**Background**
Small injection moulding presses often drop the sprue among the parts, and someone then sorts it out by hand. We make press accessories and sell them through dealers. We need a pneumatic pick and place unit that stands on the fixed platen, takes the sprue from the open mould and drops it beside the press. A dealer's fitter installs it in one visit, so it must arrive complete, with its own controls and valves.

**Goals**
- Carry 0.3 kg; grip sprues 3 to 7 mm thick.
- Grip 230 mm below the platen's top, and bring the gripper at least 100 mm above it before the mould closes.
- Draw the sprue at least 25 mm off the moving half; the ejector has already freed it.
- Drop it at least 600 mm to the side.
- Hold the mould open for no more than 3 s.
- Tell the press when no sprue was caught.
- Adjust by hand to a new mould: 550 mm across the platen and 50 mm along the press axis, without new holes.

**Constraints**
- 150 units a year; build cost below 2,000 euros.
- At most 32 kg, so that two people can lift it onto the press.
- M8 threads, drilled by the fitter in the platen's top.
- Filtered, dry air at 5 to 6 bar through a DN 7.2 coupling.
- 230 V through a CEE 7/7 plug, 25 W.
- Press signals through a 32-pole plug to Euromap 12, with emergency stop and "mould area free".
- Up to 70 °C near the mould.
- If air or current fails, the gripper must not fall into the mould.
- A sprue that stays stuck must not leave the unit bent.

# The design

**1. Work out the path before the machine**

The jaws need 330 mm of vertical travel: 230 below the platen's top and 100 above. The next standard cylinder stroke below that is 320, so the lift gets 400. The pads then grip 261 mm below the feet's soles, and the raised tips clear them by 132 mm.

Gripper, rod and guide weigh about 0.9 kg, so 1.2 kg moves with the payload. The hard case is a stuck sprue, because the pull then acts at the end of a long, thin arm.

**2. Swing the arm aside**

A beam above the press would need a second driven stroke of at least 600 mm, with its own long guide. A 90 degree swing uses the lift stroke twice: down into the mould, then out to the side. From swing axis to pads is about 690 mm with the arm run out.

Electric axes lose on cost and on the 25 W limit: the swing alone would take 8.2 N m x 2.6 rad/s = 21 W. Six valve coils of 2.5 W need only 15 W.

**3. Set the mould by hand, in two directions**

- **Across the platen:** a 60 degree dovetail rail, 760 mm long, bridges two feet. The 116 mm saddle slides 644 mm, and a brass gib clamps it.
- **Along the press axis:** a bed plate slides 60 mm on the deck, guided by two dowels in a groove and held by two M6 screws in T-slots.

A longer strip stroke could replace the second slide. But the strip's guide rods already stand 29 mm out behind their block, inside a 30 mm upright. With 60 mm more they would run into the control box.

The column leans 63 mm forward, which carries the head toward the mould while the feet stay on the platen. Feet and column are A356 sand castings of about 3 kg together. In iron they would add about 5 kg to the 28 kg unit and break the 32 kg limit.

**4. Draw the sprue off with a short, stiff stroke**

A 25 mm cylinder bored into the strip block moves the carriage 30 mm. At 5 bar it pulls 412 mm² x 0.5 = 206 N. Two 16 mm rods, 104 mm apart, run in four PTFE-lined bushes.

Little of that force reaches the lowered jaws, which hang 665 mm below the cylinder's axis. With bush centres 33 mm apart, each newton of pull puts about 40 N on the bushes in all. At a friction of 0.1 about 40 N is left at the jaws. A freed sprue weighs 3 N at most and the jaws hold 16 N, so that is enough, and it spares the arm.

**5. Let the arm bend, and spring back**

The lift is a round ISO 6432 cylinder, 25 bore, with a 10 mm rod. A 12 x 6 mm guide tube beside it stops the gripper from turning and carries its air.

Two solid 16 mm guide rods would be stiffer. They would raise the moving mass to about 2.5 kg, or 1.8 J at 1.2 m/s, and the cylinder's cushions take 0.97 J. The slender arm brings about 0.9 J. That is only about a tenth under the limit, on an estimated mass: the hand has to be weighed, and the throttles set to a measured speed, before release.

Friction in the strip's bushes varies, so the steel has to survive the whole strip stroke with the jaws held fast:

- Stiffness, if held rigidly at the guide block: 3 x 206,000 x (954 + 491) / 547³ = 5.5 N/mm. A 30 mm stroke ends at 164 N.
- Tube: 164 x 547 x 6 / 1,445 = 372 MPa. It is 42CrMo4, ordered with a yield of 750 MPa.
- Rod: 310 MPa, ordered with 500 MPa.
- Barrel at its clamp: 164 x 657 x 13.5 / 6,912 = 210 MPa, against about 240. This is the thinnest margin. It leaves out the clamp's squeeze, and also the barrel's own give, which lowers the pull; both have still to be worked out.

**6. Swing with the same torque at both ends**

Held level and run out, the moving 1.2 kg needs at most 1.2 x 9.81 x 0.7 = 8.2 N m. A 32 mm bore driving a rack on a pinion of 24 mm pitch radius gives 402 N x 0.024 = 9.6 N m at 5 bar. A 25 mm bore would give 5.9. The 32 mm bore on a plain 24 mm crank would fall to 6.8 N m at both ends of the swing.

The shaft runs in two 6004 bearings 46 mm apart. The stuck pull loads each with 164 x 699 / 46 = 2.5 kN, against a static rating of 5 kN.

A lever with two arms at right angles lands on two 15 J dampers. Drive work over the 11 mm of damping is about 187 N x 0.011 = 2.1 J. The arm's motion adds about 0.5 x 1.2 x (0.7 x 2.6)² = 2.0 J, so a landing takes about 4 of the 15 J. Plungers take the side load, and fixed sleeves set the end positions.

The acetal pistons are 31.7 mm in the 32 mm bore. At 70 °C they outgrow it by about 0.14 mm and still run free.

**7. Jaws that notice they are empty**

Air pushes a 20 mm piston up, and a spring opens the jaws. At 5 bar, 71 N over 8 mm gives about 27 N a jaw on average. With a friction of 0.3 that holds 16 N, against 3 N of payload.

A sensor on the gripper would need a lead that follows the whole lift stroke. Instead, a piston that travels too far uncovers bleed holes, and a pressure switch on the manifold sees the drop.

**8. Fail with the arm held**

Without current, a dump valve vents the valve supply. A piloted check valve then locks the lift, and the swing valve's shut centre holds the swing. The strip goes slack, and the jaws open and drop the sprue.

The stop key, the press's emergency stop and its guard all cut the coil supply. Mould area free can only be signalled with the arm up or swung out.

The press's guard does not cover the space beside the press, where the arm swings and runs out at up to 1.2 m/s. The lift barrel's upper end swings the other way, about 350 mm out from the axis on the panel's side. Before release, both spaces need a screen along the full traverse, with door switches in the coil supply and the panel in reach from outside; this adds to the cost.

**Making**

- Sand cast and milled: feet, column.
- Milled from C45: rail (running face ground), saddle.
- Milled from 6061: deck, upright, strip block, carriage, swing housing, end caps, damper bracket, lever, arm blocks, gripper body, stop block, manifold, control front.
- Turned: strip piston and stop plungers (stainless 303), gripper piston (brass), swing pistons (acetal), bearing and strip covers and damper sleeves (6061), guide tube ends.
- Turned, then the teeth cut: pinion shaft and rack, 42CrMo4.
- Milled from 42CrMo4 and hardened: jaws.
- Sawn from stock: guide rods (hardened shafting), gib (brass bar).
- Cut from 6063 profile: both box sleeves. This avoids a moulded housing's tool at 150 a year.
- Laser cut: end plates, bed plate, lids, small plates; the coil bracket is also bent.
- Etched and fitted: two circuit boards. Coiled: the gripper spring.

**Bought**

Lift cylinder, valves, dampers, bearings, bushes, seals, switches, fittings, 24 V supply, glands, plugs and screws.

**Hoses and leads**

Six 6 mm hoses run in free loops to lift, swing and strip, and a seventh to the top of the guide tube. The lift switches' leads leave the carriage through a gland with a spiral bend guard and hang in a loop that follows the swing.

**Assembly and service**

1. Feet, rail, saddle with gib, end plates, column.
2. Deck with upright, then the strip unit on its bed plate.
3. Carriage, strip stop, rotary actuator.
4. Damper bracket, dampers, sleeves, lever, carrier.
5. Arm with gripper, carrier cap, then the guide tube from above.
6. Control and supply boxes, manifold, valves, hoses.
7. Both circuit boards, from the front of the box, where they also come out for service.

Prop up arm and gripper, then let out the air trapped in lift and swing before any work. Without vents that would mean loosening a hose under pressure. So the check valve has a push button that vents the lift, and the two fittings on the swing valve have one each. All three sit on top of the manifold, out of the arm's path. Press the swing's two together: if only one side is let out, the other can drive the arm. Each vent is also one more place to leak. The lift barrel is thin: tighten the carrier cap's four screws crosswise to 2 N m only, and the cable clamp's screw to 0.8 N m.

**Check against the brief**

- Payload 0.3 kg: met for the lift, 206 N at 5 bar against 12 N, and for the swing, 9.6 N m against 8.2. The jaws' hold when the lift stops, and their bite on sprues of 3 to 7 mm: to be tested.
- Grip depth 230 mm: met, 261 as drawn; for 230 the lift barrel is clamped 31 mm higher. Clearance 100 mm: met, 132.
- Draw 25 mm: met with the stop fully back, 30. The arm lags by some millimetres while the sprue resists, and makes them up when it lets go.
- Drop 600 mm aside: met, about 690.
- Mould open 3 s: to be tested. The bare moves take about 1 s.
- Missed sprue: to be tested, empty and with the thinnest sprue in each vee of the jaws.
- Hand settings: met, 644 and 60 mm.
- Mass 32 kg: met, 28 by estimate.
- M8 mounting, air, mains and press plugs: met; the eight M8 x 25 screws for the platen are to come in a bag in the box, but aren't in the model yet. 25 W from the mains: to be tested. The 24 V supply gives 25 W at most, and the coils take about 15 W.
- 70 °C: to be tested; the swing pistons keep their play.
- Arm held on failure: to be tested for a loss of supply air or current, but missed for a burst hose. If the one between check valve and lift bursts, the gripper still falls: the valve must move from the manifold to the lift's lower port.
- Stuck sprue: to be tested. The sums hold with the arm fully lowered, but for the clamp's squeeze on the barrel. Part-way down the arm is stiffer and the barrel can reach its yield, so the controller moves the strip only at a lift end switch.
- Complete on arrival: missed. The screen of part 8 has still to be worked out: its height and distance from the arm's path, its footing beside the press, its doors with their switches and leads, and its mass. The model doesn't have it.
- Cost: not costed; the sum must include the screen and the three vents. Hand settings, catalogue air parts, sand castings and cut profiles serve it.

design.py (build123d, millimetres) builds the pieces and their assembly, and ends with product, the parts list, where each made piece names the folder of its shop programs. Part 1 of 4:

FILE: design.py
"""Pneumatic sprue picker: traverse by hand, then strip, swing, lift and grip by air."""
from math import acos, atan2, cos, degrees, hypot, pi, radians, sin, tan

from build123d import *


UP, DOWN, REAR, FRONT, FAR, NEAR = (0, 0, 1), (0, 0, -1), (1, 0, 0), (-1, 0, 0), (0, 1, 0), (0, -1, 0)


def four(a, b):
    return [(-a, -b), (a, -b), (a, b), (-a, b)]


def pair(a, *others):
    return [(side * a, b) for b in others for side in (-1, 1)]


# Threads: major diameter and pitch
M3, M4, M5, M6, M7, M8 = (3, 0.5), (4, 0.7), (5, 0.8), (6, 1), (7, 1), (8, 1.25)
M10_FINE, M12_FINE, M12_GLAND, M16_KEY, M16_FINE, M22_FINE = (10, 1.25), (12, 1), (12, 1.5), (16, 1), (16, 1.5), (22, 1.5)
G18, G14 = (9.73, 0.907), (13.16, 1.337)  # ISO 228 G1/8 and G1/4
TAP_DRILL = {M3: 2.5, M4: 3.3, M5: 4.2, M6: 5, M7: 6, M8: 6.8, M10_FINE: 8.8, M12_FINE: 11, M12_GLAND: 10.5, M16_FINE: 14.5, M22_FINE: 20.5, G18: 8.8, G14: 11.8}
CLEARANCE = {M3: 3.4, M4: 4.5, M5: 5.5, M6: 6.6, M8: 9}
COUNTERBORE = {M3: 6, M4: 8, M5: 9.5, M6: 11, M8: 14}
HEAD_CONE = 2.24  # ISO 10642: head diameter over thread diameter
LEAD = 0.5  # lead-in of bores and shaft ends
DOWEL_D, DOWEL_L, DOWEL_DEEP = 5, 12, 7
TIGHT = 0.02  # a pin's press hole is reamed so much under size
DOWEL_SEAT = DOWEL_D - TIGHT
DOWEL_SLOT = (DOWEL_D + 2, DOWEL_D + 0.04)  # length and width of the slot for the second dowel of a pair

# Pedestal castings
DRAFT, POCKET_DRAFT, CAST_STOCK, POCKET_R, WEB = 1, 1.5, 3, 6, 8
SOLE_L, SOLE_W, SOLE_T, LEDGE_T, LEDGE_FROM = 114, 82, 12, 9, 42
FOOT_H, FOOT_L, FOOT_FLANGE, FOOT_CAP = 84, 76, 8, 16
FOOT_BOLTS = four(49, 30)  # M8, into the fixed platen
COLUMN_H, COLUMN_L, COLUMN_FLANGE, COLUMN_CAP, COLUMN_LEAN = 179, 80, 9, 19, 63
COLUMN_SCREWS = four(49, 31)

# Traverse
RAIL_W, RAIL_H, RAIL_LAND, DOVETAIL = 76, 18, 5, 60
RAIL_L = 760  # the rail bridges two feet
RAIL_SCREWS, RAIL_SINK, RAIL_DOWELS = four(24, 18), 9, [(0, -18), (0, 18)]
END_W, END_H, END_T, END_SCREWS = 84, 40, 8, pair(16, 9)
SADDLE_L, SADDLE_NEAR, SADDLE_FAR, SADDLE_T, SADDLE_SKIRT = 116, -54, 46, 22, 14
GIB_BAR, GIB_Z, GIB_ROOM, GIB_SEAT, GIB_SEAT_D, SLIDE_PLAY = (5, 12), -7.5, 0.5, -40, 6.5, 0.05
GIB_SCREWS, GIB_SCREW_L = pair(35, -8), 35
GIB_T = GIB_BAR[0] / sin(radians(DOVETAIL))
TRAVERSE = RAIL_L - SADDLE_L
RAIL_TOP = FOOT_H + RAIL_H
COLUMN_Z = RAIL_TOP + SADDLE_T

# Deck, and the bed plate that is slid along it to suit the mould's thickness
DECK_W, DECK_NEAR, DECK_FAR, DECK_T, DECK_CORNER = 120, -90, 158, 10, 16
DECK_SCREWS, DECK_DOWELS = pair(28, 56, 94), pair(28, 75)
DECK_Z = COLUMN_Z + COLUMN_H
DECK_TOP = DECK_Z + DECK_T
BED_W, BED_FAR, BED_T, BED_CORNER, BED_SCREWS = 116, 154, 6, 12, pair(51, 69)
BED_WINDOW, BED_WINDOW_Y = (36, 38), 114
REACH, BED_DOWELS, BED_DOWEL_L, BED_DOWEL_OUT, BED_NUT = 60, [(0, 53), (0, 85)], 16, 4, (10, 5)
REACH_GROOVE, NUT_SLOT = (DOWEL_D + 0.1, BED_DOWEL_OUT + 0.5), (BED_NUT[0] + 0.1, BED_NUT[1])  # width and depth
STOP_W, STOP_Y, STOP_T, STOP_H, STOP_SCREW_Z, STOP_PITCH = 60, 145, 12, 20, 9, 22
STOP_SCREW_L, STOP_BUFFER, STOP_DOWEL_X = 40, (10, 6), 11  # the screw sets the strip stroke from 5 to 30

# Strip unit; heights count from the axis of its cylinder
STRIP_Z, HEAD_W = 398, 90
UPRIGHT_Y, UPRIGHT_T, UPRIGHT_TOP = 14, 30, 82
BLOCK_T, BLOCK_TOP = 48, 77
CARRIAGE_T, CARRIAGE_LOW, CARRIAGE_TOP, CARRIAGE_GAP = 10, -75, 72, 1
STRIP, STRIP_BORE, STRIP_ROD, STRIP_PISTON, STRIP_SPARE = 30, 25, 10, 8, 3
GUIDE_D, GUIDE_L, GUIDE_SINK, GUIDES, ROD_SINK = 16, 82, 4, [(0, -52), (0, 52)], 2
BUSHING_D, BUSHING_L, GUIDE_ROOM = 18, 15, 17.5  # ISO 3547, one at each end of the block
GUIDE_ROD_D = GUIDE_D - 0.03  # f7, as the bushes close when they are pressed in
STRIP_COVER_D, STRIP_COVER_T, STRIP_COVER_SCREWS, STRIP_COVER_ROOM = 64, 8, four(18.5, 18.5), 1
STRIP_RECESS, BUMPER = (37, 2), (16, 4)  # diameter and depth
FLOOR_SCREW_X, BLOCK_FOOT_IN = 22, 10
PORT_DEEP, STRIP_PORTS_Y, FEED_D, FEED_X = 8, (10, 39.4), 3, 16.5
FLAG_W, FLAG_LOW, FLAG_TOP = 12, -26, 48
HOME_SWITCH, HOME_SWITCH_Y, HOME_SWITCH_Z, HOME_SWITCH_PITCH = (18, 30, 12), 39, 33, 9
COIL_BRACKET_LOW, COIL_BRACKET_H, COIL_BRACKET_T, COIL_BRACKET_LEG, COIL_BRACKET_TO = 31, 38, 3, 12, 107
COIL_BRACKET_SCREWS, COIL_EYE, COIL_EYE_D, COIL_BRACKET_BEND = [(5, 38), (5, 62)], (94, 56), 16.4, 3
SPIRAL_L, SPIRAL_NUT, SPIRAL_PITCH, SPIRAL_BORE, SPIRAL_THREAD = 76, 22, 7, 7, 10  # gland with a spiral bend guard, for three leads of 3
STRIP_BORE_L = STRIP + STRIP_PISTON + STRIP_SPARE
BLOCK_Y = UPRIGHT_Y + UPRIGHT_T
CARRIAGE_Y = BLOCK_Y + BLOCK_T + CARRIAGE_GAP
UPRIGHT_LOW, BLOCK_LOW = DECK_TOP - STRIP_Z, DECK_TOP + BED_T - STRIP_Z

# O-rings to ISO 3601: bore and cord; grooves: root diameter and width
STRIP_RING, STRIP_GROOVE = (20, 2.65), (20.5, 3.6)
SWING_RING, SWING_GROOVE = (27.3, 2.65), (27.6, 3.6)
BLOCK_RING, CAP_RING, FACE_GROOVE_W, FACE_GROOVE_DEEP = (40, 1.5), (35, 1.5), 2.2, 1.15

# Rod seals 10 x 14 x 3 snap into grooves behind a lip; the rods enter them by a ramp of 20 degrees
SEAL_D, SEAL_W, SEAL_GROOVE, SEAL_LIP, SEAL_MOUTH, RAMP_L, RAMP_STEP = 14, 3, 3.4, 1.5, 12, 1.4, 1

# Rotary actuator; heights count from the swing axis
SWING, DRUM_D, DRUM_L, DRUM_BLEND = 90, 80, 60, 8.5
BARREL_L, BARREL_W, BARREL_H, CAP_T = 140, 50, 52, 14
CAP_SCREWS, CAP_SINK = [(-17, -18), (17, 18)], 5.5
CAP_SPIGOT, CAP_FEED_Z, CAP_FEED = 1.5, 10, 4
MODULE, TEETH, PRESSURE_ANGLE, BACKLASH, PINION_W = 1.5, 32, 20, 0.08, 18
SWING_BORE, RACK_D, RACK_L, RACK_RISE, RACK_SPIGOT, SWING_PISTON, PISTON_SEAT = 32, 28, 78, 10, (12, 6), 9, 6.5
SWING_PISTON_D = SWING_BORE - 0.3  # acetal outgrows the bore by 0.17 at 80 C
BEARING_BORE, BEARING_D, BEARING_W, BEARING_INNER, BEARING_LIP = 20, 42, 12, 27, 36  # 6004
JOURNAL, BEARING_FLOAT = BEARING_BORE + 0.01, 0.5  # k6; both seats are H7, and the back bearing floats in its seat
CIRCLIP_T, CIRCLIP_GROOVE = 1.75, (44.5, 1.85)  # DIN 472 for 42
BACK_WALL, GEAR_ROOM, SHOULDER_D, NOSE_D, NOSE_L = 1.5, 53, 25, 16, 19
COVER_T, COVER_SPIGOT, COVER_SCREWS = 5, 18, four(23, 23)
KEY_W, KEY_L, KEY_SINK, KEY_FROM = 5, 14, 3, 3  # DIN 6885 A
HOUSING_SCREWS, HOUSING_SINK, BARREL_SCREW_Z = pair(15, 29.5), 9, -55
BRACKET_BOLTS, BRACKET_SCREWS, HOUSING_DOWELS = (pair(x, BARREL_SCREW_Z) for x in (36, 47, 24))
PITCH_R = MODULE * TEETH / 2
RACK_DROP = PITCH_R + RACK_RISE
RACK_TRAVEL = PITCH_R * radians(SWING)
SWING_Z = STRIP_Z + RACK_DROP
HOUSING_Y = CARRIAGE_Y + CARRIAGE_T
RACK_Y = BARREL_W / 2
SHAFT_FROM = BACK_WALL + BEARING_FLOAT
SHAFT_L = DRUM_L - SHAFT_FROM - LEAD + NOSE_L
PINION_FROM, SHOULDER_TO = RACK_Y - PINION_W / 2 - SHAFT_FROM, DRUM_L - SHAFT_FROM - BEARING_W

# Stop lever and end dampers
LEVER_Y, LEVER_T, LEVER_W, LEVER_ARM_FROM, LEVER_ARM_W, LEVER_REACH, LEVER_R = 170, 20, 48, 14, 16, 72, 5.5
HUB_D, PILOT_D, PILOT_DEEP, PILOT_L = 26, 24, 8, 2
DAMPER_X, DAMPER_Y, STRIKE = 62, 180, 2
DAMPER_L, DAMPER_ROD, DAMPER_STROKE, DAMPER_RESERVE, DAMPER_NOSE = 78, 5, 12, 1, 11
BRACKET_W, BRACKET_T, BRACKET_LOW, BRACKET_TOP, SHELF_T, SHELF_W = 150, 10, -97, -46, 16, 26
SLEEVE_D, SLEEVE_FLATS = 25, (22, 9)
PAD_HEAD, PAD_SHANK = (16, 5), (8, 8)  # seating pin DIN 6321 A; its ground shank, n6, goes into H7 with retaining compound
SLEEVE_THREAD, PLUNGER_D, PLUNGER_COLLAR, PLUNGER_FOOT, MAGNET = 14, 12, (14.2, 3), 5, (8, 14, 4)
BRACKET_Y = HOUSING_Y + BARREL_W
SHELF_TOP = SWING_Z + BRACKET_LOW + SHELF_T
SLEEVE_L = SWING_Z + STRIKE - PAD_HEAD[1] - SHELF_TOP
PLUNGER_L, PLUNGER_STROKE = SLEEVE_L - DAMPER_NOSE - DAMPER_RESERVE, DAMPER_STROKE - DAMPER_RESERVE
SLEEVE_ROOM = DAMPER_NOSE + DAMPER_STROKE + PLUNGER_FOOT + PLUNGER_COLLAR[1]

# Arm; the lift cylinder is of size 25 to ISO 6432
ARM_Y, LIFT_D, LIFT_L, LIFT_BORE, LIFT_ROD, LIFT, LIFT_OUT = 222, 27, 479, 25, 10, 400, 130
LIFT_HEAD, LIFT_PISTON, LIFT_NOSE, NOSE_Z = 20, 30, 22, 302
LIFT_PORTS = [(9, 10), (470, 55)]  # height and bearing
CARRIER_W, CARRIER_LOW, CARRIER_TOP, CARRIER_SLIT, CARRIER_CAP = 50, -42, 22, 1, 20
CARRIER_SCREWS, CARRIER_SINK, CLAMP_SCREWS, CLAMP_SINK = pair(19, -19, -1), 19.5, pair(19, -33, 13), 6
CLIP_SCREW, CLIP_REACH, CLIP_BORE, CLIP_W, CLIP_T = (13, -16), 12, 6.5, 9, 1
TUBE_Y, TUBE_D, TUBE_BORE, TUBE_L, TUBE_THREAD = 35, 12, 6, 511, 26
GUIDE_BLOCK_W, GUIDE_LEDGE_T, GUIDE_TOWER_H, GUIDE_TOWER_W = 30, 12, 56, 28
BUSH_D, BUSH_L = 16, 20  # ISO 2795
HOLDER_W, HOLDER_T, HOLDER_BACK, HOLDER_SEAT, HOLDER_GAP, ROD_THREAD = 30, 12, 11, 13, 15, 22
CABLE_CLAMP_Z, CABLE_CLAMP_TURN, CABLE_CLAMP_T, CABLE_CLAMP_R = 576, -34, 10, 18.5
CABLE_ARM_L, CABLE_ARM_W, CABLE_EYE_X, PINCH_L, PINCH_W, PINCH_X, PINCH_SLIT = 60, 24, 44, 32, 16, -24, 1.5
LIFT_SWITCHES = [(732, 180), (743, 50), (332, 0)]  # height and bearing
HOLDER_Z = NOSE_Z - LIFT_NOSE - HOLDER_GAP - LIFT_OUT
CARRIER_BACK = LEVER_Y + LEVER_T - ARM_Y

# Gripper; depths count down from the face that sits on the holder
GRIP_Y, GRIP_DROP, GRIP_TILT = 55, 16, 10
GRIP_W, GRIP_T, GRIP_L, GRIP_WAIST, GRIP_NOSE_T = 30, 24, 72, 44, 16
GRIP_SCREWS, GRIP_SINK = [(-10.5, 8.5), (10.5, -8.5)], 9
GRIP_BORE, GRIP_BORE_L, GRIP_ROD, GRIP_RELIEF, GRIP_THROAT, THROAT_FROM, GRIP_SLOT = 20, 34, 10, 46.5, 11, 50, 48
GRIP_PORT, GRIP_VENT, VENT_D, GRIP_PISTON, GRIP_BOSS = 31, 6, 2, 8, (17, 3)
GRIP_GROOVE, GRIP_LIP_W = (14, 2.8), 2.55  # for a lip seal 20 x 14 x 2.55
NECK_D, NECK_FROM, ORIFICE = GRIP_ROD - RAMP_STEP, 22, 1.2
BLEED_D, BLEED_AT, BLEED_BORE, BLEED_BORE_FROM = 1.5, 21.2, 3, 20  # two cross holes and the bore that vents them, from the piston's top
SPRING_D, SPRING_WIRE, SPRING_COILS, SPRING_FREE, SPRING_SEAT = 13, 1.2, 8, 45, 1  # 34 N open and 47 N shut
PIVOT, PIN_D, PIN_OPEN, PIN_SHUT, CLEVIS_DEEP, CLEVIS_END = 68, 3, 7, 15, 13, 3.5
JAW_L, JAW_T, JAW_OPEN, JAW_HUB, JAW_TAIL, JAW_LAP, JAW_PAD = 50, 5, 14, 5, 4.2, 9, 13
JAW_BACK, JAW_TIP, JAW_RELIEF = 8, 4, 2.5
JAW_VEES = [(-48, 1.2), (-43.5, 3.4), (-39, 1.2)]  # place and mouth; the small ones take sprues of 2.5 to 4, the large one 4 to 8
JAW_FURROWS, FURROW_W, FURROW_ANGLE = (-1.2, 1.2), 2.2, 60  # they leave three rows of teeth across the sprue
JAW_ROOM, JAW_EYE, JAW_STEP, PIN_SEAT = JAW_T + 0.2, PIN_D + 0.1, JAW_LAP + 3, PIN_D - TIGHT
GRIP = PIN_SHUT - PIN_OPEN
GRIP_PISTON_TOP = GRIP_BORE_L - GRIP_BOSS[1] - GRIP_PISTON
SPRING_FITTED = GRIP_PISTON_TOP + SPRING_SEAT
SLOT_OPEN = (PIN_OPEN * sin(radians(JAW_OPEN)), PIN_OPEN * cos(radians(JAW_OPEN)))
HOLDER_LOW = GRIP_DROP + HOLDER_SEAT * sin(radians(GRIP_TILT))

# Valves
MANIFOLD_W, MANIFOLD_NEAR, MANIFOLD_FAR, MANIFOLD_T, MANIFOLD_STEP = 70, -80, 60, 25, 15
GALLERY_X, GALLERY_Z = (-22, 0, 22), 12  # exhaust, supply, exhaust
EXHAUST_L, INLET_L, GALLERY_L, GALLERY_THREAD, RISER_D = 112, 18, 115, 11, 6
VALVE_Y = [-53 + 26 * k for k in range(4)]  # grip, lift, strip, swing
VALVE_L, VALVE_W, VALVE_H, VALVE_PORT_X, VALVE_SCREWS = 72, 25, 36, 11, [(-31, -8), (31, 8)]
MANIFOLD_SCREWS, MANIFOLD_SINK, PILOT_PORT = pair(11, 19, 38), 6, (0, 45)
DUMP_AT, DUMP_W, DUMP_H, DUMP_R, DUMP_COIL, DUMP_SCREWS = (10, -53), 38, 28, 5, (20, 28, 30), pair(14, 0)
DUMP_PORTS, DUMP_ROOM, GASKET = [(-10, -12.5), (-10, 12.5), (12, 12.5)], 1, (4, 3)  # ports: inlet, outlet and exhaust
PRESSURE_SWITCH, PRESSURE_SWITCH_AT, PRESSURE_SWITCH_PITCH = (26, 18, 28), (-22, 50), 9
COIL_FROM, COIL_L, COIL_H, PLUG_H, PLUG_OUTLET = 59, 33, 34, 29, 21
CHECK_H, CHECK_ARM_Z, CHECK_ARM_L = 55, 31, 47
ELBOW_Z, ELBOW_L, FITTING_H = 14, 18, 19
MANIFOLD_Z = STRIP_Z + UPRIGHT_TOP
VALVE_Z = MANIFOLD_Z + MANIFOLD_T
VALVE_TOP = VALVE_Z + VALVE_H

# Control box; y and z count from its middle
BOX_W, BOX_H, BOX_R, BOX_WALL, BOX_FROM, BOX_TO, FRONT_T, LID_T = 100, 150, 8, 4, -108, 109, 10, 3
BOX_CORNERS, BOX_BOSS, BOX_RIBS, BOX_SCREW_X = four(42.5, 67.5), 5.5, (-26, 14), 50
CARD_Z, CARD_SLOT, CARD_LIP, BOARD_T = -58, 2, 3, 1.6
CARD_L, CARD_W, CARD_NOTCH = 216.4, 91.4, (34, 26)
TOP_GLANDS = [(74, -31), (95, -31), (74, -9), (95, -9)]
SIDE_GLANDS, LOOM_GLAND, PRESS_GLAND = [(70, 52), (94, 52), (94, -8), (70, -30)], (88, 22), (92, -6)
# The sockets for all leads stand on the sequence board within 70 of the box's mouth
TERMINALS = {"keys": (-82, -20), "panel": (-82, 20), "coils": (-68, -19), "loom": (-68, 23), "press": (-54, -11), "supply": (-54, 32), "switches": (-40, 24)}
RATING_PLATE, RATING_X, RATING_SCREWS = (33, 76, 0.8), -74, [(0, -33), (0, 33)]
PANEL_W, PANEL_H, PANEL_R, PANEL_BACK_R, PANEL_SINK, PANEL_T = 78, 128, 3.5, 6, 2.5, 3
DISPLAY_Y, DISPLAY_W, DISPLAY_H, DISPLAY_T, DISPLAY_SCREWS = 18, 39, 126, 1.5, four(12, 52)
WINDOW, PANEL_BOARD, LAMP_D, KNOB_D = (32, 94), (36, 114), 3.3, 8
TRIMMER, TRIMMER_HOLE, KNOB_SHAFT = (9.8, 5), 4, 2  # ACP CA9, on the back of the board
PANEL_SOCKET = (-7, 22)
KNOBS = [(-9.5, 39 - 11 * k) for k in range(4)]
LAMP_ROWS = [-8 - 6 * k for k in range(6)]
LAMPS = [(y, z) for y in (-11, -5.5) for z in LAMP_ROWS] + [(10, z) for z in LAMP_ROWS[1:5]]
KEY_PLATE_Y, KEY_PLATE_W, KEY_PLATE_SCREWS, KEY_HOLE = -20, 36, [(12, -58), (12, 58)], 16.2
KEYS = [(0, 36 - 19 * k) for k in range(5)]  # stop, reset, hand, automatic, key switch
BOX_Y, BOX_Z = UPRIGHT_Y - BOX_W / 2, DECK_TOP + BOX_H / 2
PANEL_X = BOX_FROM - FRONT_T + PANEL_SINK

# Supply box
SUPPLY_L, SUPPLY_H, SUPPLY_R, SUPPLY_WALL, SUPPLY_LOW, SUPPLY_TOP_T = 67, 123, 3, 3, 331, 4
SUPPLY_CORNERS, SUPPLY_BOSS, SUPPLY_RIBS = four(27.5, 44), 5, (8, 16, 24)
SUPPLY_STUDS, SUPPLY_EYE, GROMMET_D = pair(22, 12, 115), (0, 14), 9
MODULE_SIZE, MODULE_Z, MODULE_TERMINALS, MODULE_SCREWS = (28, 51, 78), 68, 9, [(0, -27.5), (0, 27.5)]
MAINS_GLAND, FUSE_AT, EARTH_AT, WALL_EARTHS = (0, 18), (14, -24), (17, 2), [(-6, 22), (-6, 90)]
LUG_T, LUG_L, LUG_BARREL, TOOTHED_T = 0.8, 13, 3.6, 0.5
LIMIT_SWITCH, LIMIT_SWITCH_AT, LIMIT_SCREWS = (32, 62, 30), (-11, -2), pair(10, 18)
SUPPLY_X = BOX_TO + LID_T + SUPPLY_L / 2
MAINS_PLUG_AT, PRESS_PLUG_AT = (400, 125, 18.5), (700, 85, 0)


# ---------------------------------------------------------------- features

def facing(point, out, along=None):
    """A place whose z points along out."""
    return Location(Plane(point, along or (REAR if out[0] == 0 else FAR), out))


def on(out, level, pairs):
    """Places on the face that looks along out; each pair gives the other two coordinates."""
    axis = [abs(v) for v in out].index(1)
    return [facing((*p[:axis], level, *p[axis:]), out) for p in pairs]


def moved(pairs, a, b):
    return [(u + a, v + b) for u, v in pairs]


def block(x0, x1, y0, y1, z0, z1, mode=Mode.ADD):
    with Locations((x0, y0, z0)):
        Box(x1 - x0, y1 - y0, z1 - z0, align=Align.MIN, mode=mode)


def disc(d, z0, z1, place=Location(), mode=Mode.ADD):
    with Locations(place * Pos(0, 0, (z0 + z1) / 2)):
        Cylinder(d / 2, z1 - z0, mode=mode)


def taper(d0, d1, z0, z1, place=Location(), mode=Mode.ADD):
    with Locations(place * Pos(0, 0, z0)):
        Cone(d0 / 2, d1 / 2, z1 - z0, align=(Align.CENTER, Align.CENTER, Align.MIN), mode=mode)


def hexagon(across, z0, z1, place=Location(), mode=Mode.ADD):
    with BuildSketch(Plane(place * Pos(0, 0, z0)), mode=Mode.PRIVATE) as flats:
        RegularPolygon(across / 2, 6, major_radius=False)
    extrude(flats.sketch, z1 - z0, mode=mode)


def shaft(*steps, start=0, lead=LEAD):
    """Turned steps along z, each a diameter and the height where it ends, with a lead-in at both ends."""
    rim, z = [], start
    for d, end in steps:
        rim, z = rim + [(d / 2, z), (d / 2, end)], end
    first, last = rim[0][0], rim[-1][0]
    with BuildSketch(Plane.XZ, mode=Mode.PRIVATE) as half:
        Polygon((0, start), (first - lead, start), (first, start + lead), *rim[1:-1], (last, z - lead), (last - lead, z), (0, z), align=None)
    revolve(half.sketch, Axis.Z)


def ring_groove(inner, outer, z0, z1, place=Location()):
    with BuildSketch(Plane(place * Pos(0, 0, z0)), mode=Mode.PRIVATE) as ring:
        Circle(outer / 2)
        Circle(inner / 2, mode=Mode.SUBTRACT)
    extrude(ring.sketch, z1 - z0, mode=Mode.SUBTRACT)


def holes(places, d, depth):
    for place in places:
        disc(d, -depth, 0, place, Mode.SUBTRACT)


def drilled(places, d, depth):
    """Blind holes that end in the drill's point."""
    holes(places, d, depth)
    for place in places:
        taper(0, d, -depth - d / 2 / tan(radians(70)), -depth, place, Mode.SUBTRACT)


def seats(places, d, depth):
    """Fitted bores with a lead-in."""
    holes(places, d, depth)
    for place in places:
        taper(d, d + 2 * LEAD, -LEAD, 0, place, Mode.SUBTRACT)


def tapped(places, thread, depth):
    """Blind threads, drilled three pitches deeper."""
    holes(places, thread[0], depth)
    drilled(places, TAP_DRILL[thread], depth + 3 * thread[1])


def doweled(places, d=DOWEL_D):
    holes(places, d, DOWEL_DEEP)
    drilled(places, DOWEL_D - 0.2, DOWEL_DEEP + 1)


def dowel_slot(places, depth=DOWEL_DEEP):
    """A slot for the second of two dowels. It points at the first, and takes up the scatter of their distance."""
    first, second = map(Plane, places)
    with BuildSketch(Plane(second.origin, first.origin - second.origin, second.z_dir), mode=Mode.PRIVATE) as slot:
        SlotOverall(*DOWEL_SLOT)
    extrude(slot.sketch, -depth, mode=Mode.SUBTRACT)


def counterbored(places, thread, through, sink):
    holes(places, CLEARANCE[thread], through)
    holes(places, COUNTERBORE[thread], sink)


def countersunk(places, thread, through):
    head = HEAD_CONE * thread[0]
    holes(places, CLEARANCE[thread], through)
    for place in places:
        taper(0, head, -head / 2, 0, place, Mode.SUBTRACT)


def face_groove_size(ring):
    """Room for a face O-ring, which bears on the outer wall."""
    outer = ring[0] + 2 * ring[1] + 0.3
    return outer - 2 * FACE_GROOVE_W, outer


def face_groove(place, ring):
    ring_groove(*face_groove_size(ring), -FACE_GROOVE_DEEP, 0, place)


def seal_groove(floor):
    """Room for a rod seal, under the floor of its cylinder."""
    holes([floor], SEAL_MOUTH, SEAL_LIP)
    disc(SEAL_D, -SEAL_LIP - SEAL_GROOVE, -SEAL_LIP, floor, Mode.SUBTRACT)


def flank(z):
    """Half the dovetail's width at z, counted from the rail's top."""
    return RAIL_W / 2 + (z + RAIL_LAND) / tan(radians(DOVETAIL))


# ---------------------------------------------------------------- pedestal

def h_casting(height, length, flange, cap, lean):
    """An H-section between a sole and a cap, as cast: parted in the middle of its web."""
    half, neck = SOLE_W / 2, height - cap
    low, top = -CAST_STOCK, height + CAST_STOCK
    with BuildPart() as casting:
        with BuildSketch(Plane.YZ):
            Polygon((-half, low), (half, low), (half, SOLE_T), (half + lean, neck), (half + lean, top), (lean - half, top), (lean - half, neck), (-half, SOLE_T), align=None)
        extrude(amount=SOLE_L / 2, taper=DRAFT)
        with BuildSketch(Plane.YZ.offset(length / 2)):
            with Locations((0, SOLE_T - 1)):
                Rectangle(3 * SOLE_W, height, align=(Align.CENTER, Align.MIN))
        extrude(amount=SOLE_L, taper=-DRAFT, mode=Mode.SUBTRACT)
        with BuildSketch(Plane.YZ.offset(WEB / 2)) as window:
            Polygon((flange - half, SOLE_T), (half - flange, SOLE_T), (half - flange + lean, neck), (flange - half + lean, neck), align=None)
            fillet(window.vertices(), POCKET_R)
        extrude(amount=length / 2, taper=-POCKET_DRAFT, mode=Mode.SUBTRACT)
        fillet(casting.faces().filter_by(Plane.YZ).group_by(Axis.X)[1].edges(), POCKET_R / 2)
        mirror(about=Plane.YZ)
    return casting.part


def machined_faces(height):
    """Sole, cap and the two ledges on which the screw heads bear."""
    block(-SOLE_L, SOLE_L, -2 * SOLE_W, 2 * SOLE_W, 0, height, Mode.INTERSECT)
    for x0, x1 in ((-SOLE_L, -LEDGE_FROM), (LEDGE_FROM, SOLE_L)):
        block(x0, x1, -SOLE_W, SOLE_W, LEDGE_T, 2 * SOLE_T, Mode.SUBTRACT)


FOOT_CASTING = (FOOT_H, FOOT_L, FOOT_FLANGE, FOOT_CAP, 0)
COLUMN_CASTING = (COLUMN_H, COLUMN_L, COLUMN_FLANGE, COLUMN_CAP, COLUMN_LEAN)


def make_foot():
    raw = h_casting(*FOOT_CASTING)
    with BuildPart() as foot:
        add(raw)
        machined_faces(FOOT_H)
        holes(on(UP, LEDGE_T, FOOT_BOLTS), CLEARANCE[M8], LEDGE_T)
        holes(on(UP, FOOT_H, RAIL_SCREWS), M8[0], FOOT_CAP + 1)
        doweled(on(UP, FOOT_H, RAIL_DOWELS), DOWEL_SEAT)
    return foot.part


def make_column():
    raw = h_casting(*COLUMN_CASTING)
    with BuildPart() as column:
        add(raw)
        machined_faces(COLUMN_H)
        holes(on(UP, LEDGE_T, COLUMN_SCREWS), CLEARANCE[M6], LEDGE_T)
        tapped(on(UP, COLUMN_H, DECK_SCREWS), M6, 12)
        doweled(on(UP, COLUMN_H, DECK_DOWELS), DOWEL_SEAT)
    return column.part


def make_rail():
    with BuildPart() as rail:
        with BuildSketch(Plane.YZ.offset(-SADDLE_L / 2)):
            side = [(flank(-RAIL_H), 0), (RAIL_W / 2, RAIL_H - RAIL_LAND), (RAIL_W / 2, RAIL_H)]
            Polygon(*side, *[(-y, z) for y, z in side[::-1]], align=None)
        extrude(amount=RAIL_L)
        for x in (0, TRAVERSE):
            counterbored(on(UP, RAIL_H, moved(RAIL_SCREWS, x, 0)), M8, RAIL_H, RAIL_SINK)
            dowels = on(DOWN, 0, moved(RAIL_DOWELS, x, 0))
            drilled(dowels[:1], DOWEL_D, DOWEL_DEEP + 1)
            dowel_slot(dowels)
        tapped(on(FRONT, -SADDLE_L / 2, END_SCREWS) + on(REAR, RAIL_L - SADDLE_L / 2, END_SCREWS), M6, 14)
    return rail.part


def make_end_plate():
    with BuildPart() as plate:
        with BuildSketch():
            RectangleRounded(END_W, END_H, 2, align=(Align.CENTER, Align.MIN))
        extrude(amount=END_T)
        countersunk(on(UP, END_T, END_SCREWS), M6, END_T)
    return plate.part


def make_saddle():
    with BuildPart() as saddle:
        block(-SADDLE_L / 2, SADDLE_L / 2, SADDLE_NEAR, SADDLE_FAR, -SADDLE_SKIRT, SADDLE_T)
        with BuildSketch(Plane.YZ):
            gib = GIB_T + GIB_ROOM
            Polygon((flank(-SADDLE_SKIRT) + SLIDE_PLAY, -SADDLE_SKIRT), (flank(0) + SLIDE_PLAY, 0), (-flank(0) - gib, 0), (-flank(-SADDLE_SKIRT) - gib, -SADDLE_SKIRT), align=None)
        extrude(amount=SADDLE_L, both=True, mode=Mode.SUBTRACT)
        tapped(on(UP, SADDLE_T, COLUMN_SCREWS), M6, 13)
        holes(on(NEAR, SADDLE_NEAR, GIB_SCREWS), M6[0], 16)
    return saddle.part


GIB_MIDDLE, GIB_LEAN = (-flank(GIB_Z) - GIB_T / 2, GIB_Z), 90 - DOVETAIL
GIB_L = SADDLE_L - 2


def make_gib():
    """A plain flat bar that leans on the rail's flank."""
    with BuildPart() as gib:
        with BuildSketch(Plane.YZ):
            with Locations(GIB_MIDDLE):
                Rectangle(*GIB_BAR, rotation=GIB_LEAN)
        extrude(amount=GIB_L / 2, both=True)
        holes(on(NEAR, GIB_SEAT - GIB_T, GIB_SCREWS), GIB_SEAT_D, GIB_T)
    return gib.part


# ---------------------------------------------------------------- deck and strip unit

UPRIGHT_FEET = pair(FLOOR_SCREW_X, UPRIGHT_Y + UPRIGHT_T / 2)
BLOCK_FEET = pair(FLOOR_SCREW_X, BLOCK_Y + BLOCK_FOOT_IN, BLOCK_Y + BLOCK_T - BLOCK_FOOT_IN)
BLOCK_DOWELS = on(DOWN, BLOCK_LOW, moved(BED_DOWELS[::-1], 0, -BLOCK_Y))
STOP_SCREWS, STOP_DOWELS = pair(STOP_PITCH, STOP_Y), pair(STOP_DOWEL_X, STOP_Y)
BOX_FEET = pair(BOX_SCREW_X, *BOX_RIBS)

# The deck's slots along y: middle, distance between the centres of the ends, width and depth
DOWEL_WAY = ((0, (BED_DOWELS[0][1] + BED_DOWELS[1][1] + REACH) / 2), BED_DOWELS[1][1] - BED_DOWELS[0][1] + REACH, *REACH_GROOVE)
SCREW_WAYS = [(middle, REACH, CLEARANCE[M6], DECK_T) for middle in moved(BED_SCREWS, 0, REACH / 2)]
NUT_WAYS = [(middle, REACH + BED_NUT[0], *NUT_SLOT) for middle in moved(BED_SCREWS, 0, REACH / 2)]


def make_deck():
    with BuildPart() as deck:
        with BuildSketch() as outline:
            with Locations((0, DECK_NEAR)):
                Rectangle(DECK_W, DECK_FAR - DECK_NEAR, align=(Align.CENTER, Align.MIN))
            chamfer(outline.vertices().group_by(Axis.Y)[-1], DECK_CORNER)
        extrude(amount=DECK_T)
        countersunk(on(UP, DECK_T, DECK_SCREWS) + on(DOWN, 0, UPRIGHT_FEET), M6, DECK_T)
        countersunk(on(DOWN, 0, moved(BOX_FEET, 0, BOX_Y)), M5, DECK_T)
        holes(on(UP, DECK_T, DECK_DOWELS[:1]), DOWEL_D, DECK_T)
        dowel_slot(on(UP, DECK_T, DECK_DOWELS), DECK_T)
        for out, level, ways in ((UP, DECK_T, [DOWEL_WAY, *SCREW_WAYS]), (DOWN, 0, NUT_WAYS)):
            for middle, length, width, depth in ways:
                with BuildSketch(Plane(facing((*middle, level), out))):
                    SlotCenterToCenter(length, width, rotation=90)
                extrude(amount=-depth, mode=Mode.SUBTRACT)
    return deck.part


def make_bed_plate():
    with BuildPart() as bed:
        with BuildSketch() as outline:
            with Locations((0, BLOCK_Y + 0.5)):
                Rectangle(BED_W, BED_FAR - BLOCK_Y - 0.5, align=(Align.CENTER, Align.MIN))
            chamfer(outline.vertices().group_by(Axis.Y)[-1], BED_CORNER)
            with Locations((0, BED_WINDOW_Y)):
                RectangleRounded(*BED_WINDOW, 4, mode=Mode.SUBTRACT)
        extrude(amount=BED_T)
        holes(on(UP, BED_T, BED_SCREWS), CLEARANCE[M6], BED_T)
        holes(on(UP, BED_T, BED_DOWELS), DOWEL_SEAT, BED_T)
        countersunk(on(DOWN, 0, BLOCK_FEET), M6, BED_T)
        holes(on(UP, BED_T, STOP_SCREWS), M5[0], BED_T)
        holes(on(UP, BED_T, STOP_DOWELS[:1]), DOWEL_D, BED_T)
        dowel_slot(on(UP, BED_T, STOP_DOWELS), BED_T)
    return bed.part


def make_stop_block():
    with BuildPart() as stop:
        block(-STOP_W / 2, STOP_W / 2, -STOP_T / 2, STOP_T / 2, 0, STOP_H)
        holes(on(UP, STOP_H, pair(STOP_PITCH, 0)), CLEARANCE[M5], STOP_H)
        holes(on(FAR, STOP_T / 2, [(0, STOP_SCREW_Z)]), M6[0], STOP_T)
        doweled(on(DOWN, 0, pair(STOP_DOWEL_X, 0)), DOWEL_SEAT)
    return stop.part


def make_upright():
    """Carries the manifold. With the reach at its shortest, the strip cover and the guide rods lie in it."""
    with BuildPart() as upright:
        block(-HEAD_W / 2, HEAD_W / 2, 0, UPRIGHT_T, UPRIGHT_LOW, UPRIGHT_TOP)
        holes(on(FAR, UPRIGHT_T, GUIDES), GUIDE_ROOM, UPRIGHT_T)
        holes(on(FAR, UPRIGHT_T, [(0, 0)]), STRIP_COVER_D + 2 * STRIP_COVER_ROOM, STRIP_COVER_T + STRIP_COVER_ROOM)
        tapped(on(DOWN, UPRIGHT_LOW, moved(UPRIGHT_FEET, 0, -UPRIGHT_Y)), M6, 12)
        tapped(on(UP, UPRIGHT_TOP, moved(MANIFOLD_SCREWS, 0, -UPRIGHT_Y)), M5, 13)
    return upright.part


def make_strip_block():
    """The strip cylinder, between the two guides. The back port feeds it through the recess of the cover."""
    with BuildPart() as body:
        block(-HEAD_W / 2, HEAD_W / 2, 0, BLOCK_T, BLOCK_LOW, BLOCK_TOP)
        back = facing((0, 0, 0), NEAR)
        seats([back], STRIP_BORE, STRIP_BORE_L)
        holes([back], STRIP_ROD + 0.2, BLOCK_T)
        seal_groove(facing((0, STRIP_BORE_L, 0), NEAR))
        face_groove(back, BLOCK_RING)
        seats(on(NEAR, 0, GUIDES) + on(FAR, BLOCK_T, GUIDES), BUSHING_D, BLOCK_T / 2)
        tapped(on(NEAR, 0, STRIP_COVER_SCREWS), M4, 10)
        tapped(on(DOWN, BLOCK_LOW, moved(BLOCK_FEET, 0, -BLOCK_Y)), M6, 12)
        doweled(BLOCK_DOWELS[:1])
        dowel_slot(BLOCK_DOWELS)
        tapped(on(FRONT, -HEAD_W / 2, [(HOME_SWITCH_Y, HOME_SWITCH_Z + side * HOME_SWITCH_PITCH) for side in (-1, 1)]), M3, 9)
        ports = on(REAR, HEAD_W / 2, [(y, 0) for y in STRIP_PORTS_Y])
        tapped(ports, G18, PORT_DEEP)
        drilled(ports[:1], FEED_D + 1, HEAD_W / 2 - FEED_X + FEED_D / 2)
        holes(on(NEAR, 0, [(FEED_X, 0)]), FEED_D, STRIP_PORTS_Y[0])
        holes(ports[1:], FEED_D, HEAD_W / 2 - STRIP_BORE / 2 + 1)
    return body.part


def make_strip_cover():
    """Closes the strip cylinder, and holds the bumper on which the piston comes home."""
    with BuildPart() as cover:
        shaft((STRIP_COVER_D, STRIP_COVER_T))
        for d, depth in (STRIP_RECESS, BUMPER):
            holes(on(DOWN, 0, [(0, 0)]), d, depth)
        countersunk(on(UP, STRIP_COVER_T, STRIP_COVER_SCREWS), M4, STRIP_COVER_T)
    return cover.part


STRIP_PISTON_L, STRIP_STEM = BLOCK_T + CARRIAGE_GAP + ROD_SINK, STRIP_ROD - 0.03


def make_strip_piston():
    with BuildPart() as piston:
        shaft((STRIP_BORE - 0.1, STRIP_PISTON - LEAD), (STRIP_STEM, STRIP_PISTON_L - RAMP_L), (STRIP_STEM - RAMP_STEP, STRIP_PISTON_L))
        taper(STRIP_BORE - 0.1, STRIP_BORE - 0.1 - 2 * LEAD, STRIP_PISTON - LEAD, STRIP_PISTON)
        taper(STRIP_STEM, STRIP_STEM - RAMP_STEP, STRIP_PISTON_L - RAMP_L, STRIP_PISTON_L)
        root, width = STRIP_GROOVE
        ring_groove(root, STRIP_BORE, (STRIP_PISTON - width) / 2, (STRIP_PISTON + width) / 2)
        tapped([Pos(0, 0, STRIP_PISTON_L)], M5, 10)
    return piston.part


def make_guide_rod():
    with BuildPart() as rod:
        shaft((GUIDE_ROD_D, GUIDE_L))
        tapped([Pos(0, 0, GUIDE_L)], M8, 17)
    return rod.part


def make_carriage():
    with BuildPart() as carriage:
        with BuildSketch(Plane.XZ) as outline:
            with Locations((0, CARRIAGE_LOW)):
                Rectangle(HEAD_W, CARRIAGE_TOP - CARRIAGE_LOW, align=(Align.CENTER, Align.MIN))
            with Locations((-HEAD_W / 2, FLAG_LOW)):
                Rectangle(FLAG_W, FLAG_TOP - FLAG_LOW, align=(Align.MAX, Align.MIN))
            fillet([v for v in outline.vertices() if abs(v.X + HEAD_W / 2) < 0.01 and CARRIAGE_LOW < v.Y < CARRIAGE_TOP], 5.5)
        extrude(amount=CARRIAGE_T, dir=FAR)
        seats(on(NEAR, 0, GUIDES), GUIDE_D, GUIDE_SINK)
        countersunk(on(FAR, CARRIAGE_T, GUIDES), M8, CARRIAGE_T)
        holes(on(NEAR, 0, [(0, 0)]), STRIP_ROD + 0.5, ROD_SINK)
        countersunk(on(FAR, CARRIAGE_T, [(0, 0)]), M5, CARRIAGE_T)
        holes(on(FAR, CARRIAGE_T, moved(HOUSING_SCREWS + BRACKET_BOLTS, 0, RACK_DROP)), M5[0], CARRIAGE_T)
        holes(on(FAR, CARRIAGE_T, moved(HOUSING_DOWELS, 0, RACK_DROP)), DOWEL_SEAT, CARRIAGE_T)
        tapped(on(REAR, HEAD_W / 2, COIL_BRACKET_SCREWS), M4, 9)
    return carriage.part


def make_coil_bracket():
    """Stands out from the carriage's edge, and holds the gland from which the arm's leads swing."""
    t, x, y = COIL_BRACKET_T, HEAD_W / 2, COIL_BRACKET_LEG
    with BuildPart() as bracket:
        with BuildSketch(Plane.XY.offset(COIL_BRACKET_LOW)) as edge:
            Polygon((x, 0), (x + t, 0), (x + t, y), (COIL_BRACKET_TO, y), (COIL_BRACKET_TO, y + t), (x, y + t), align=None)
            fillet(edge.vertices().sort_by_distance((x, y + t, 0))[0], t + COIL_BRACKET_BEND)
            fillet(edge.vertices().sort_by_distance((x + t, y, 0))[0], COIL_BRACKET_BEND)
        extrude(amount=COIL_BRACKET_H, dir=UP)
        holes(on(REAR, x + t, COIL_BRACKET_SCREWS), CLEARANCE[M4], t)
        holes(on(FAR, y + t, [COIL_EYE]), COIL_EYE_D, t)
    return bracket.part


# ---------------------------------------------------------------- rotary actuator

def make_swing_housing():
    with BuildPart() as housing:
        with BuildSketch(Plane.XZ) as outline:
            Circle(DRUM_D / 2)
            with Locations((0, -RACK_DROP)):
                Rectangle(BARREL_L, BARREL_H)
            fillet([v for v in outline.vertices() if abs(v.X) < BARREL_L / 2 - 1 and v.Y < -1], DRUM_BLEND)
        extrude(amount=BARREL_W, dir=FAR)
        disc(DRUM_D, 0, DRUM_L, facing((0, 0, 0), FAR))
        mouth = facing((0, DRUM_L, 0), FAR)
        seats([mouth], GEAR_ROOM, DRUM_L - SHAFT_FROM - BEARING_W)
        seats([facing((0, SHAFT_FROM + BEARING_W, 0), FAR)], BEARING_D, BEARING_W + BEARING_FLOAT)
        holes([mouth], BEARING_LIP, DRUM_L)
        for out in (FRONT, REAR):
            x = out[0] * BARREL_L / 2
            seats(on(out, x, [(RACK_Y, -RACK_DROP)]), SWING_BORE, BARREL_L / 2)
            tapped(on(out, x, [(RACK_Y + out[0] * y, z - RACK_DROP) for y, z in CAP_SCREWS]), M5, 9)
        tapped(on(FAR, DRUM_L, COVER_SCREWS), M4, 9)
        counterbored(on(FAR, DRUM_L, HOUSING_SCREWS), M5, DRUM_L, HOUSING_SINK)
        holes(on(FAR, BARREL_W, BRACKET_BOLTS), CLEARANCE[M5], BARREL_W)
        tapped(on(FAR, BARREL_W, BRACKET_SCREWS), M5, 12)
        doweled(on(NEAR, 0, HOUSING_DOWELS[:1]))
        dowel_slot(on(NEAR, 0, HOUSING_DOWELS))
    return housing.part


def make_end_cap():
    with BuildPart() as cap:
        block(0, CAP_T, -BARREL_W / 2, BARREL_W / 2, -BARREL_H / 2, BARREL_H / 2)
        inside = facing((0, 0, 0), FRONT)
        disc(SWING_BORE - 0.1, 0, CAP_SPIGOT - LEAD, inside)
        taper(SWING_BORE - 0.1, SWING_BORE - 0.1 - 2 * LEAD, CAP_SPIGOT - LEAD, CAP_SPIGOT, inside)
        face_groove(inside, CAP_RING)
        counterbored(on(REAR, CAP_T, CAP_SCREWS), M5, CAP_T, CAP_SINK)
        port = on(UP, BARREL_H / 2, [(CAP_T / 2, 0)])
        holes(port, M7[0], PORT_DEEP)
        drilled(port, TAP_DRILL[M7], BARREL_H / 2 - CAP_FEED_Z + 3)
        holes(on(FRONT, -CAP_SPIGOT, [(0, CAP_FEED_Z)]), CAP_FEED, CAP_SPIGOT + CAP_T / 2 - 1)
    return cap.part

def make_bearing_cover():
    """Holds the front bearing between its lip and a circlip: this one alone locates the shaft."""
    with BuildPart() as cover:
        shaft((GEAR_ROOM - 0.04, 0), (DRUM_D, COVER_T), start=-COVER_SPIGOT)
        seats(on(DOWN, -COVER_SPIGOT, [(0, 0)]), BEARING_D, COVER_SPIGOT)
        holes([Pos(0, 0, -BEARING_W)], *CIRCLIP_GROOVE)
        holes([Pos(0, 0, COVER_T)], BEARING_LIP, COVER_T)
        countersunk(on(UP, COVER_T, COVER_SCREWS), M4, COVER_T)
        holes(on(UP, COVER_T, [(x, -z) for x, z in HOUSING_SCREWS]), COUNTERBORE[M5], COVER_T)  # the actuator is fitted with its cover on
    return cover.part


def pinion_outline():
    """Involute teeth, one of them on +x."""
    base, root, tip = PITCH_R * cos(radians(PRESSURE_ANGLE)), PITCH_R - 1.25 * MODULE, PITCH_R + MODULE
    involute = lambda r: tan(acos(base / r)) - acos(base / r)
    half = lambda r: (pi * MODULE / 2 - BACKLASH) / (2 * PITCH_R) + involute(PITCH_R) - involute(max(r, base))
    polar = lambda r, a: (r * cos(a), r * sin(a))
    radii = [root, base + 0.2, PITCH_R - 0.5, PITCH_R + 0.5, tip]
    with BuildSketch(mode=Mode.PRIVATE) as gear:
        with BuildLine():
            for k in range(TEETH):
                a, b = 2 * pi * k / TEETH, 2 * pi * (k + 1) / TEETH
                Spline([polar(r, a - half(r)) for r in radii])
                ThreePointArc(polar(tip, a - half(tip)), polar(tip, a), polar(tip, a + half(tip)))
                Spline([polar(r, a + half(r)) for r in radii[::-1]])
                ThreePointArc(polar(root, a + half(root)), polar(root, (a + b) / 2), polar(root, b - half(root)))
        make_face()
    return gear.sketch


KEY_Z = SHAFT_L - NOSE_L + KEY_FROM + KEY_L / 2


def make_pinion_shaft(journal=JOURNAL):
    teeth = pinion_outline()
    with BuildPart() as spindle:
        shaft((journal, BEARING_W), (SHOULDER_D, SHOULDER_TO), (journal, SHAFT_L - NOSE_L), (NOSE_D - 0.02, SHAFT_L))
        extrude(Pos(0, 0, PINION_FROM) * teeth, PINION_W)
        with BuildSketch(Plane.YZ.offset(NOSE_D / 2 - KEY_SINK)):
            with Locations((0, KEY_Z)):
                SlotOverall(KEY_L, KEY_W, rotation=90)
        extrude(amount=KEY_SINK, mode=Mode.SUBTRACT)
        tapped([Pos(0, 0, SHAFT_L)], M6, 16)
    return spindle.part


RACK_GAPS, RACK_PITCH = 15, pi * MODULE


def make_rack():
    """Along z; the teeth point along +x, with a gap in the middle. Both spigots are knurled for the pistons."""
    spigot_d, spigot_l = RACK_SPIGOT
    tip, root, slope = RACK_RISE + MODULE, RACK_RISE - 1.25 * MODULE, tan(radians(PRESSURE_ANGLE))
    gap = lambda x: RACK_PITCH / 4 + BACKLASH / 2 + (x - RACK_RISE) * slope
    with BuildPart() as rack:
        shaft((spigot_d + 0.08, -RACK_L / 2), (RACK_D, RACK_L / 2), (spigot_d + 0.08, RACK_L / 2 + spigot_l), start=-RACK_L / 2 - spigot_l)
        block(tip, RACK_D, -RACK_D, RACK_D, -RACK_L / 2, RACK_L / 2, Mode.SUBTRACT)
        with BuildSketch(Plane.XZ):
            with GridLocations(0, RACK_PITCH, 1, RACK_GAPS):
                Polygon((root, -gap(root)), (tip, -gap(tip)), (tip, gap(tip)), (root, gap(root)), align=None)
        extrude(amount=RACK_D, both=True, mode=Mode.SUBTRACT)
    return rack.part


def make_swing_piston():
    with BuildPart() as piston:
        shaft((SWING_PISTON_D, SWING_PISTON))
        root, width = SWING_GROOVE
        ring_groove(root, SWING_BORE, (SWING_PISTON - width) / 2, (SWING_PISTON + width) / 2)
        seats(on(DOWN, 0, [(0, 0)]), RACK_SPIGOT[0], PISTON_SEAT)
    return piston.part


DAMPER_HOLES = on(DOWN, BRACKET_LOW, pair(DAMPER_X, DAMPER_Y - BRACKET_Y))


def make_damper_bracket():
    reach = DAMPER_Y - BRACKET_Y + SHELF_W / 2
    with BuildPart() as bracket:
        with BuildSketch(Plane.XY.offset(BRACKET_LOW)) as shelves:
            Rectangle(BRACKET_W, reach, align=(Align.CENTER, Align.MIN))
            with Locations((0, BRACKET_T)):
                RectangleRounded(BRACKET_W - 2 * SHELF_W, 2 * reach, 6.5, align=(Align.CENTER, Align.MIN), mode=Mode.SUBTRACT)
            chamfer(shelves.vertices().group_by(Axis.Y)[-1], 5)
        extrude(amount=SHELF_T)
        block(-BRACKET_W / 2, BRACKET_W / 2, 0, BRACKET_T, BRACKET_LOW, BRACKET_TOP)
        holes(on(FAR, BRACKET_T, BRACKET_BOLTS + BRACKET_SCREWS), CLEARANCE[M5], BRACKET_T)
        holes(DAMPER_HOLES, M16_FINE[0], SHELF_T)
    return bracket.part


def make_damper_sleeve():
    """Locks the damper in its shelf and guides the stop plunger; its top is the swing's hard stop."""
    across, height = SLEEVE_FLATS
    with BuildPart() as sleeve:
        shaft((SLEEVE_D, SLEEVE_L))
        holes(on(DOWN, 0, [(0, 0)]), M16_FINE[0], SLEEVE_THREAD)
        holes(on(DOWN, 0, [(0, 0)]), TAP_DRILL[M16_FINE], SLEEVE_ROOM)
        holes([Pos(0, 0, SLEEVE_L)], PLUNGER_D, SLEEVE_L)
        for y0, y1 in ((-SLEEVE_D, -across / 2), (across / 2, SLEEVE_D)):
            block(-SLEEVE_D, SLEEVE_D, y0, y1, SLEEVE_L - height, SLEEVE_L, Mode.SUBTRACT)
    return sleeve.part


def make_stop_plunger():
    """Takes the stop bolt's side load, pushes the damper straight, and carries the magnet for the swing switch."""
    collar_d, collar_l = PLUNGER_COLLAR
    shank_d, shank_l = PAD_SHANK
    with BuildPart() as plunger:
        shaft((MAGNET[0] - 0.1, PLUNGER_FOOT), (collar_d, PLUNGER_FOOT + collar_l), (PLUNGER_D - 0.08, PLUNGER_L))
        holes([Pos(0, 0, PLUNGER_L)], shank_d, shank_l + 1)
        drilled([Pos(0, 0, PLUNGER_L)], shank_d - 0.2, shank_l + 2)
    return plunger.part


HUB_L = LEVER_Y - HOUSING_Y - DRUM_L
KEYWAY_TO = NOSE_D / 2 + KEY_W - KEY_SINK + 0.3
STOP_BOLT_HOLES = on(UP, LEVER_ARM_FROM + LEVER_ARM_W, [(DAMPER_X, LEVER_T / 2)]) + on(REAR, LEVER_ARM_FROM + LEVER_ARM_W, [(LEVER_T / 2, DAMPER_X)])


def make_stop_lever():
    """Two arms at right angles: one lands on each damper."""
    half, a, b = LEVER_W / 2, LEVER_ARM_FROM, LEVER_ARM_FROM + LEVER_ARM_W
    with BuildPart() as lever:
        with BuildSketch(Plane.XZ) as outline:
            Polygon((-half, CARRIER_LOW), (half, CARRIER_LOW), (half, a), (LEVER_REACH, a), (LEVER_REACH, b), (b, b), (b, LEVER_REACH), (a, LEVER_REACH), (a, half), (-half, half), align=None)
            fillet([outline.vertices().sort_by_distance((*corner, 0))[0] for corner in ((half, a), (b, b), (a, half))], LEVER_R)
        extrude(amount=LEVER_T, dir=FAR)
        disc(HUB_D, 0, HUB_L, facing((0, 0, 0), NEAR))
        seats(on(NEAR, -HUB_L, [(0, 0)]), NOSE_D, HUB_L + LEVER_T)
        seats(on(FAR, LEVER_T, [(0, 0)]), PILOT_D, PILOT_DEEP)
        block(0, KEYWAY_TO, -HUB_L, LEVER_T - PILOT_DEEP, -KEY_W / 2, KEY_W / 2, Mode.SUBTRACT)
        tapped(on(FAR, LEVER_T, CARRIER_SCREWS), M5, 11)
        holes(STOP_BOLT_HOLES, M8[0], LEVER_ARM_W)
    return lever.part


# ---------------------------------------------------------------- arm

def make_carrier():
    with BuildPart() as carrier:
        block(-CARRIER_W / 2, CARRIER_W / 2, CARRIER_BACK, -CARRIER_SLIT / 2, CARRIER_LOW, CARRIER_TOP)
        back = facing((0, CARRIER_BACK, 0), NEAR)
        disc(PILOT_D - 0.05, 0, PILOT_L - LEAD, back)
        taper(PILOT_D - 0.05, PILOT_D - 0.05 - 2 * LEAD, PILOT_L - LEAD, PILOT_L, back)
        holes([Pos(0, 0, CARRIER_TOP)], LIFT_D, CARRIER_TOP - CARRIER_LOW)
        counterbored(on(FAR, -CARRIER_SLIT / 2, CARRIER_SCREWS), M5, -CARRIER_BACK, CARRIER_SINK + 1)
        tapped(on(FAR, -CARRIER_SLIT / 2, CLAMP_SCREWS), M5, 13)
        tapped(on(UP, CARRIER_TOP, [CLIP_SCREW]), M4, 9)
    return carrier.part


def make_carrier_cap():
    with BuildPart() as cap:
        block(-CARRIER_W / 2, CARRIER_W / 2, CARRIER_SLIT / 2, CARRIER_CAP, CARRIER_LOW, CARRIER_TOP)
        holes([Pos(0, 0, CARRIER_TOP)], LIFT_D, CARRIER_TOP - CARRIER_LOW)
        counterbored(on(FAR, CARRIER_CAP, CLAMP_SCREWS), M5, CARRIER_CAP, CLAMP_SINK)
    return cap.part


def make_guide_block():
    half, near, far = GUIDE_BLOCK_W / 2, TUBE_Y - GUIDE_TOWER_W / 2, TUBE_Y + GUIDE_TOWER_W / 2
    with BuildPart() as guide:
        block(-half, half, -half, far, 0, GUIDE_LEDGE_T)
        block(-half, half, near, far, 0, GUIDE_TOWER_H)
        holes(on(DOWN, 0, [(0, 0)]), M22_FINE[0], GUIDE_LEDGE_T)
        seats(on(DOWN, 0, [(0, TUBE_Y)]) + on(UP, GUIDE_TOWER_H, [(0, TUBE_Y)]), BUSH_D, GUIDE_TOWER_H / 2)
    return guide.part


def make_guide_tube():
    """Keeps the gripper from turning, carries its air, and shares the strip's side pull with the lift rod."""
    with BuildPart() as tube:
        shaft((TUBE_D, TUBE_L))
        holes([Pos(0, 0, TUBE_L)], TUBE_BORE, TUBE_L)
        holes([Pos(0, 0, TUBE_L)] + on(DOWN, 0, [(0, 0)]), M7[0], PORT_DEEP)
    return tube.part


GRIP_SEAT = Pos(0, GRIP_Y, -GRIP_DROP) * Rot(GRIP_TILT, 0, 0)


def make_holder():
    run, rise = HOLDER_SEAT * cos(radians(GRIP_TILT)), HOLDER_SEAT * sin(radians(GRIP_TILT))
    with BuildPart() as holder:
        with BuildSketch(Plane.YZ) as side:
            Polygon((-HOLDER_BACK, 0), (-HOLDER_BACK, -HOLDER_T), (TUBE_Y - 21, -HOLDER_T), (TUBE_Y - 8, -HOLDER_LOW), (GRIP_Y - run, -HOLDER_LOW), (GRIP_Y + run, rise - GRIP_DROP), (GRIP_Y + run, 0), align=None)
            fillet(side.vertices().sort_by_distance((TUBE_Y - 21, -HOLDER_T, 0))[0], 8)
        extrude(amount=HOLDER_W / 2, both=True)
        holes([Location()], M10_FINE[0], HOLDER_T)
        holes([Pos(0, TUBE_Y, 0)], M12_FINE[0], HOLDER_LOW)
        holes([GRIP_SEAT * facing((0, 0, 0), DOWN)], SPRING_D + 1, SPRING_SEAT)
        counterbored([GRIP_SEAT * p for p in on(UP, GRIP_SINK + 10, GRIP_SCREWS)], M3, GRIP_SINK + 11, 10)
    return holder.part


def make_cable_clamp():
    with BuildPart() as clamp:
        with BuildSketch() as outline:
            Circle(CABLE_CLAMP_R)
            Rectangle(CABLE_ARM_L, CABLE_ARM_W, align=(Align.MIN, Align.CENTER))
            Rectangle(PINCH_L, PINCH_W, align=(Align.MAX, Align.CENTER))
            fillet([v for v in outline.vertices() if abs(hypot(v.X, v.Y) - CABLE_CLAMP_R) < 0.01], 4.5)
        extrude(amount=CABLE_CLAMP_T)
        seats([Pos(0, 0, CABLE_CLAMP_T)], LIFT_D, CABLE_CLAMP_T)
        holes([Pos(CABLE_EYE_X, 0, CABLE_CLAMP_T)], M16_FINE[0], CABLE_CLAMP_T)
        block(-PINCH_L, 0, -PINCH_SLIT / 2, PINCH_SLIT / 2, 0, CABLE_CLAMP_T, Mode.SUBTRACT)
        holes(on(NEAR, -PINCH_W / 2, [(PINCH_X, CABLE_CLAMP_T / 2)]), CLEARANCE[M4], PINCH_W / 2)
        holes(on(FAR, PINCH_W / 2, [(PINCH_X, CABLE_CLAMP_T / 2)]), M4[0], PINCH_W / 2)
    return clamp.part
